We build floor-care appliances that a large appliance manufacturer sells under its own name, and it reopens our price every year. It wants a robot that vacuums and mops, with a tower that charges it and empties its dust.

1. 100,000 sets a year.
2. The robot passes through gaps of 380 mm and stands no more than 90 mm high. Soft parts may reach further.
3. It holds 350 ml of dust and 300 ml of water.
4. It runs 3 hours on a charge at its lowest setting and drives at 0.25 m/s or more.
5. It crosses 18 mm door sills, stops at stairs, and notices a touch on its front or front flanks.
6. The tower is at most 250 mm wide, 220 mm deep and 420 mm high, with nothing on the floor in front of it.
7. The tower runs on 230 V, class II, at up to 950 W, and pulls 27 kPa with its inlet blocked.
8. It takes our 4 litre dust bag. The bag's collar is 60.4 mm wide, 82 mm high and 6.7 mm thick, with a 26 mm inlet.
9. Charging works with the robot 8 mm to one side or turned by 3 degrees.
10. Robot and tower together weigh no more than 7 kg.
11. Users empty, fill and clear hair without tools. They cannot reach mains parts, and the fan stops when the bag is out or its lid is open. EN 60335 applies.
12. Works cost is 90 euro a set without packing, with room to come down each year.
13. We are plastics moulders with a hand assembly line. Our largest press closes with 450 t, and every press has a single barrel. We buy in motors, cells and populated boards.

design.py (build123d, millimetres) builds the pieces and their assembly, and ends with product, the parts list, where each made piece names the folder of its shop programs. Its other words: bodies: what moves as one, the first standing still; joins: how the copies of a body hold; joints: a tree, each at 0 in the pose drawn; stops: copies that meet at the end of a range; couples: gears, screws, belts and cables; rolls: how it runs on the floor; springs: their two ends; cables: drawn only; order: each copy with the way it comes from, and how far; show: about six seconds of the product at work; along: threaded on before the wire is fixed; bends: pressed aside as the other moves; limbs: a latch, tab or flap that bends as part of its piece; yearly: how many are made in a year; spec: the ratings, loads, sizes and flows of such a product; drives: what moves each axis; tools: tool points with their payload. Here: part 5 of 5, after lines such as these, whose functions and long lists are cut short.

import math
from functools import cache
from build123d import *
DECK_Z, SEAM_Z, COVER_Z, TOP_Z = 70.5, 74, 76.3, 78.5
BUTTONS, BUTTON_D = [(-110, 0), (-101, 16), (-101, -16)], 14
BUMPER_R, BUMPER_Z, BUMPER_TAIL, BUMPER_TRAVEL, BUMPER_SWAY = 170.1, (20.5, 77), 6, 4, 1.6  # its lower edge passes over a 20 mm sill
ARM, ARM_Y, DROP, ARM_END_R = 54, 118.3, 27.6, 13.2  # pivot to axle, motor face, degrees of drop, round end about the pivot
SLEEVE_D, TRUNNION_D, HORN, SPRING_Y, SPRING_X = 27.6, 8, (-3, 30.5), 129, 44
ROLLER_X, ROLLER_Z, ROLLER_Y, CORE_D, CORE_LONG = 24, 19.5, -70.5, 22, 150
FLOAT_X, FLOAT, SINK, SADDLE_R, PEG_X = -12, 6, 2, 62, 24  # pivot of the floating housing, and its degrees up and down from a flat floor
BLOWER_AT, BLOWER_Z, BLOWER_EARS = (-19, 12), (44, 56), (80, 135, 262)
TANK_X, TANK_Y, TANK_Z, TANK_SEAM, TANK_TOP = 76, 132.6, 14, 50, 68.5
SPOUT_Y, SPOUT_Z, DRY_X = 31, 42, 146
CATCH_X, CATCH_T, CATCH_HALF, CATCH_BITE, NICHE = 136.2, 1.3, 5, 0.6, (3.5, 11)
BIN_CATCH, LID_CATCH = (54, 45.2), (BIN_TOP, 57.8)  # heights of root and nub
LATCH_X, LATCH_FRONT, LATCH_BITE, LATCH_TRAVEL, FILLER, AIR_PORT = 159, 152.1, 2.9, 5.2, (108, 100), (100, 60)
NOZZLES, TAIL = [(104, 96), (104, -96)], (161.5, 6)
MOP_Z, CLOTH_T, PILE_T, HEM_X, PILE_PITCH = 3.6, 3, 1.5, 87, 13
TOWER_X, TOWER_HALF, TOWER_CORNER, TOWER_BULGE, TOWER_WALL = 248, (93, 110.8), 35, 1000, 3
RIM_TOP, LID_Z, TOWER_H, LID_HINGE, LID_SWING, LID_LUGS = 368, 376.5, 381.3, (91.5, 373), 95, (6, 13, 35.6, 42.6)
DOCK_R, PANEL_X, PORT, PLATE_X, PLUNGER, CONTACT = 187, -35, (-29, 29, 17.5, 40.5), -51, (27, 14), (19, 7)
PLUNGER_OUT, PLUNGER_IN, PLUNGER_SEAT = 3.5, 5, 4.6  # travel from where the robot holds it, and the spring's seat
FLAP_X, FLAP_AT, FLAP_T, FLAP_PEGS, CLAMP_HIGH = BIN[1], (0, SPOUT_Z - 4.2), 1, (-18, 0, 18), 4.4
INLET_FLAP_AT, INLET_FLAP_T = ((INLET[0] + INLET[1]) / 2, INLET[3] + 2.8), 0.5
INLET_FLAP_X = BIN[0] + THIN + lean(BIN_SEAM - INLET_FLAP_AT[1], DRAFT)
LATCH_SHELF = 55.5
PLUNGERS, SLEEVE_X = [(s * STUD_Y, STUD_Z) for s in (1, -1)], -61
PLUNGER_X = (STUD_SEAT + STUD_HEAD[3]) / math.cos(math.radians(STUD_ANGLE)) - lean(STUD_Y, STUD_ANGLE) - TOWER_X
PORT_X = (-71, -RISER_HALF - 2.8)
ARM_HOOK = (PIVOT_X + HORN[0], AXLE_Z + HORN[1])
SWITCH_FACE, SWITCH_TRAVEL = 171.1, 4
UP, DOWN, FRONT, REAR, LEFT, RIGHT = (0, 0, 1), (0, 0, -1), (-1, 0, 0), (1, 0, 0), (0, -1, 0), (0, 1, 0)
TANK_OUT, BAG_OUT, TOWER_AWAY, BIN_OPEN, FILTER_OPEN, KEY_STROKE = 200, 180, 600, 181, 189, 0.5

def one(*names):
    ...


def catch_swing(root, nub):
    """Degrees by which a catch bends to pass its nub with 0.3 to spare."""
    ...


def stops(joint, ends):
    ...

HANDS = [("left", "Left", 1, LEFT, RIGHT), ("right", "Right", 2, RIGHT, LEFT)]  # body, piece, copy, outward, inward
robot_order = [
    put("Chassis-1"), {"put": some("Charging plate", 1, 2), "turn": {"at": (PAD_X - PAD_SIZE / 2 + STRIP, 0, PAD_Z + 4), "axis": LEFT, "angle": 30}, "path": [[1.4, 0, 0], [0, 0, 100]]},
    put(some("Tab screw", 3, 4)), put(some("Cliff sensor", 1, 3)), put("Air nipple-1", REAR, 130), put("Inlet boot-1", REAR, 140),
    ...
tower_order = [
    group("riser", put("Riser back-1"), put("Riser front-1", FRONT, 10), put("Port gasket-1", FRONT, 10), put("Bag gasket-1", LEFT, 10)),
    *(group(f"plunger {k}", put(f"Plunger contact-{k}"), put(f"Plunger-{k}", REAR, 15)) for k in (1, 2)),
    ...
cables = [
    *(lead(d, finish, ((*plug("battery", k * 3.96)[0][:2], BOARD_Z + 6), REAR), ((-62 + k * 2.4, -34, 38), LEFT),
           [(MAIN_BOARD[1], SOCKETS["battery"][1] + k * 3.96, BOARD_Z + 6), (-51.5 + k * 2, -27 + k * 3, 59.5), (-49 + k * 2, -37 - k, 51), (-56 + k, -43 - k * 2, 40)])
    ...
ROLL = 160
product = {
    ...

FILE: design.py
    "stops": [*(stop for hand, Hand, *_ in HANDS for stop in stops(f"{hand} arm", {0: one(f"{Hand} arm", f"{Hand} wheel housing"), DROP: one(f"{Hand} arm lid", f"{Hand} wheel housing")})),
              *stops("roller housing", {-SINK: one("Roller case lid", "Chassis"), FLOAT: one("Roller case lid", "Left wheel housing")}), *stops("bumper", dict.fromkeys((0, BUMPER_TRAVEL), one("Bumper strip", "Chassis"))),
              *stops("power switch", dict.fromkeys((0, SWITCH_TRAVEL), one("Switch slider", "Power switch"))), *stops("tank latch", {0: one("Tank latch", "Tank cap"), LATCH_TRAVEL: one("Tank latch", "Tank")}),
              *stops("bin top", dict.fromkeys((0, BIN_OPEN), one("Bin top", "Bin"))), *stops("filter lid", dict.fromkeys((0, FILTER_OPEN), one("Filter lid", "Bin top"))), *stops("lid", {LID_SWING: one("Lid liner", "Bag chamber")}),
              *(stop for k in (1, 2) for stop in stops(f"plunger {k}", {-PLUNGER_OUT: [f"Plunger-{k}", "Front panel-1"], PLUNGER_IN: [f"Plunger-{k}", "Dust port-1"]}))],
    "rolls": {"along": FRONT, "wheels": [["left wheel", "Tyre-1"], ["right wheel", "Tyre-2"], ["caster roller", "Caster roller-1"]]},
    "limbs": [{"name": "emptying flap", "of": "Emptying flap-1", "box": [[-40, 0, -1], [40, SPOUT_Z - 7, 2]], "at": [FLAP_X + 0.5, 0, SPOUT_Z - 7], "axis": LEFT, "range": [0, 60]},
              {"name": "inlet flap", "of": "Inlet flap-1", "box": [[-40, -30, -1], [40, -2.6, 2]], "at": [INLET_FLAP_X + 0.3, 0, INLET_FLAP_AT[1] - 2.6], "axis": LEFT, "range": [0, 70]},
              *({"name": f"{name.lower()} catch", "of": f"{name}-1", "box": [[CATCH_X - 0.1, -6, nub - 3], [CATCH_X + 2, 6, root - 0.3]], "at": [CATCH_X + CATCH_T / 2, 0, root - 0.3], "axis": LEFT, "range": [0, catch_swing(root, nub)]}
                for name, (root, nub) in (("Bin top", BIN_CATCH), ("Filter lid", LID_CATCH))),
              *({"name": f"key {k + 1}", "of": "Keypad-1", "box": [[x - 8, y - 7.5, DECK_Z], [-85, y + 7.5, TOP_Z]], "at": [-85, y, SEAM_Z + 1], "axis": LEFT, "range": [0, round(math.degrees(KEY_STROKE / (-85 - x)), 1)]} for k, (x, y) in enumerate(BUTTONS))],
    "bends": [one("Bumper spring", "Bumper")],
    "springs": [*({"copy": f"Wheel spring-{k}", "from": [f"{hand} arm", [ARM_HOOK[0] + 2, out[1] * SPRING_Y, ARM_HOOK[1]]], "to": ["chassis", [SPRING_X - 2, out[1] * SPRING_Y, ARM_HOOK[1]]]} for hand, Hand, k, out, _ in HANDS),
                {"copy": "Latch spring-1", "from": ["tank", [LATCH_X, 0, SPOUT_Z + 3.2]], "to": ["tank latch", [LATCH_X, 0, LATCH_SHELF]]},
                *({"copy": f"Plunger spring-{k + 1}", "from": [f"plunger {k + 1}", [TOWER_X + PLUNGER_X + PLUNGER_SEAT, *at]], "to": ["tower", [TOWER_X + PLATE_X, *at]]} for k, at in enumerate(PLUNGERS))],
    "cables": cables, "order": robot_order + tower_order,
    "drives": [*({"joint": f"{hand} wheel", "by": [f"Wheel motor-{k}", f"Wheel motor rotor-{k}"], "rated": 0.2, "peak": 0.6, "speed": 500} for hand, Hand, k, *_ in HANDS),
               {"joint": "roller", "by": one("Roller motor", "Roller motor rotor"), "rated": 0.05, "peak": 0.2, "speed": 7800},
               {"joint": "side brush", "by": one("Brush motor", "Brush motor rotor"), "rated": 0.03, "peak": 0.1, "speed": 960},
               {"joint": "blower", "by": one("Blower", "Blower rotor"), "rated": 0.006, "peak": 0.012, "speed": 108000},
               {"joint": "tower fan", "by": one("Vacuum motor", "Vacuum rotor"), "rated": 0.15, "peak": 0.4, "speed": 210000}],
    "tools": [{"on": "Tank-1", "at": [110, 0, 35], "payload_kg": 0.4}],
    "show": [{"move": {"roll": ROLL, "tower": ROLL, "side brush": 720, "roller": -1800, "blower": 3600, "inlet flap": 60}, "seconds": 2.5},
             {"move": {"roll": 0, "tower": 0, "side brush": 1440, "roller": -3600, "blower": 7200}, "seconds": 2.5},
             {"move": {"tower fan": 3600, "emptying flap": 50}, "seconds": 1}, {"move": {"lid": 90, "emptying flap": 0, "inlet flap": 0}, "seconds": 1.2}, {"move": {"lid": 0}, "seconds": 1}],
    "spec": {"grams": 6200, "size": [None, None, TOWER_H], "volts": 230, "watts": 950, "run_hours": 3,
             "flows": [{"of": "air", "in": [ROLLER_X, 7, 6], "out": [BLOWER_AT[0] - 22, BLOWER_AT[1] - 34, BLOWER_Z[1] - 6], "open": {"inlet flap": 60}},
                       {"of": "air", "in": [TOWER_X + PORT_X[0], 0, 29], "out": [TOWER_X + TOWER_HALF[0] - 3, -4, 56]},
                       {"of": "water", "in": [*FILLER, TANK_SEAM + 10], "out": [*NOZZLES[0], MOP_Z + 1]}]},
}
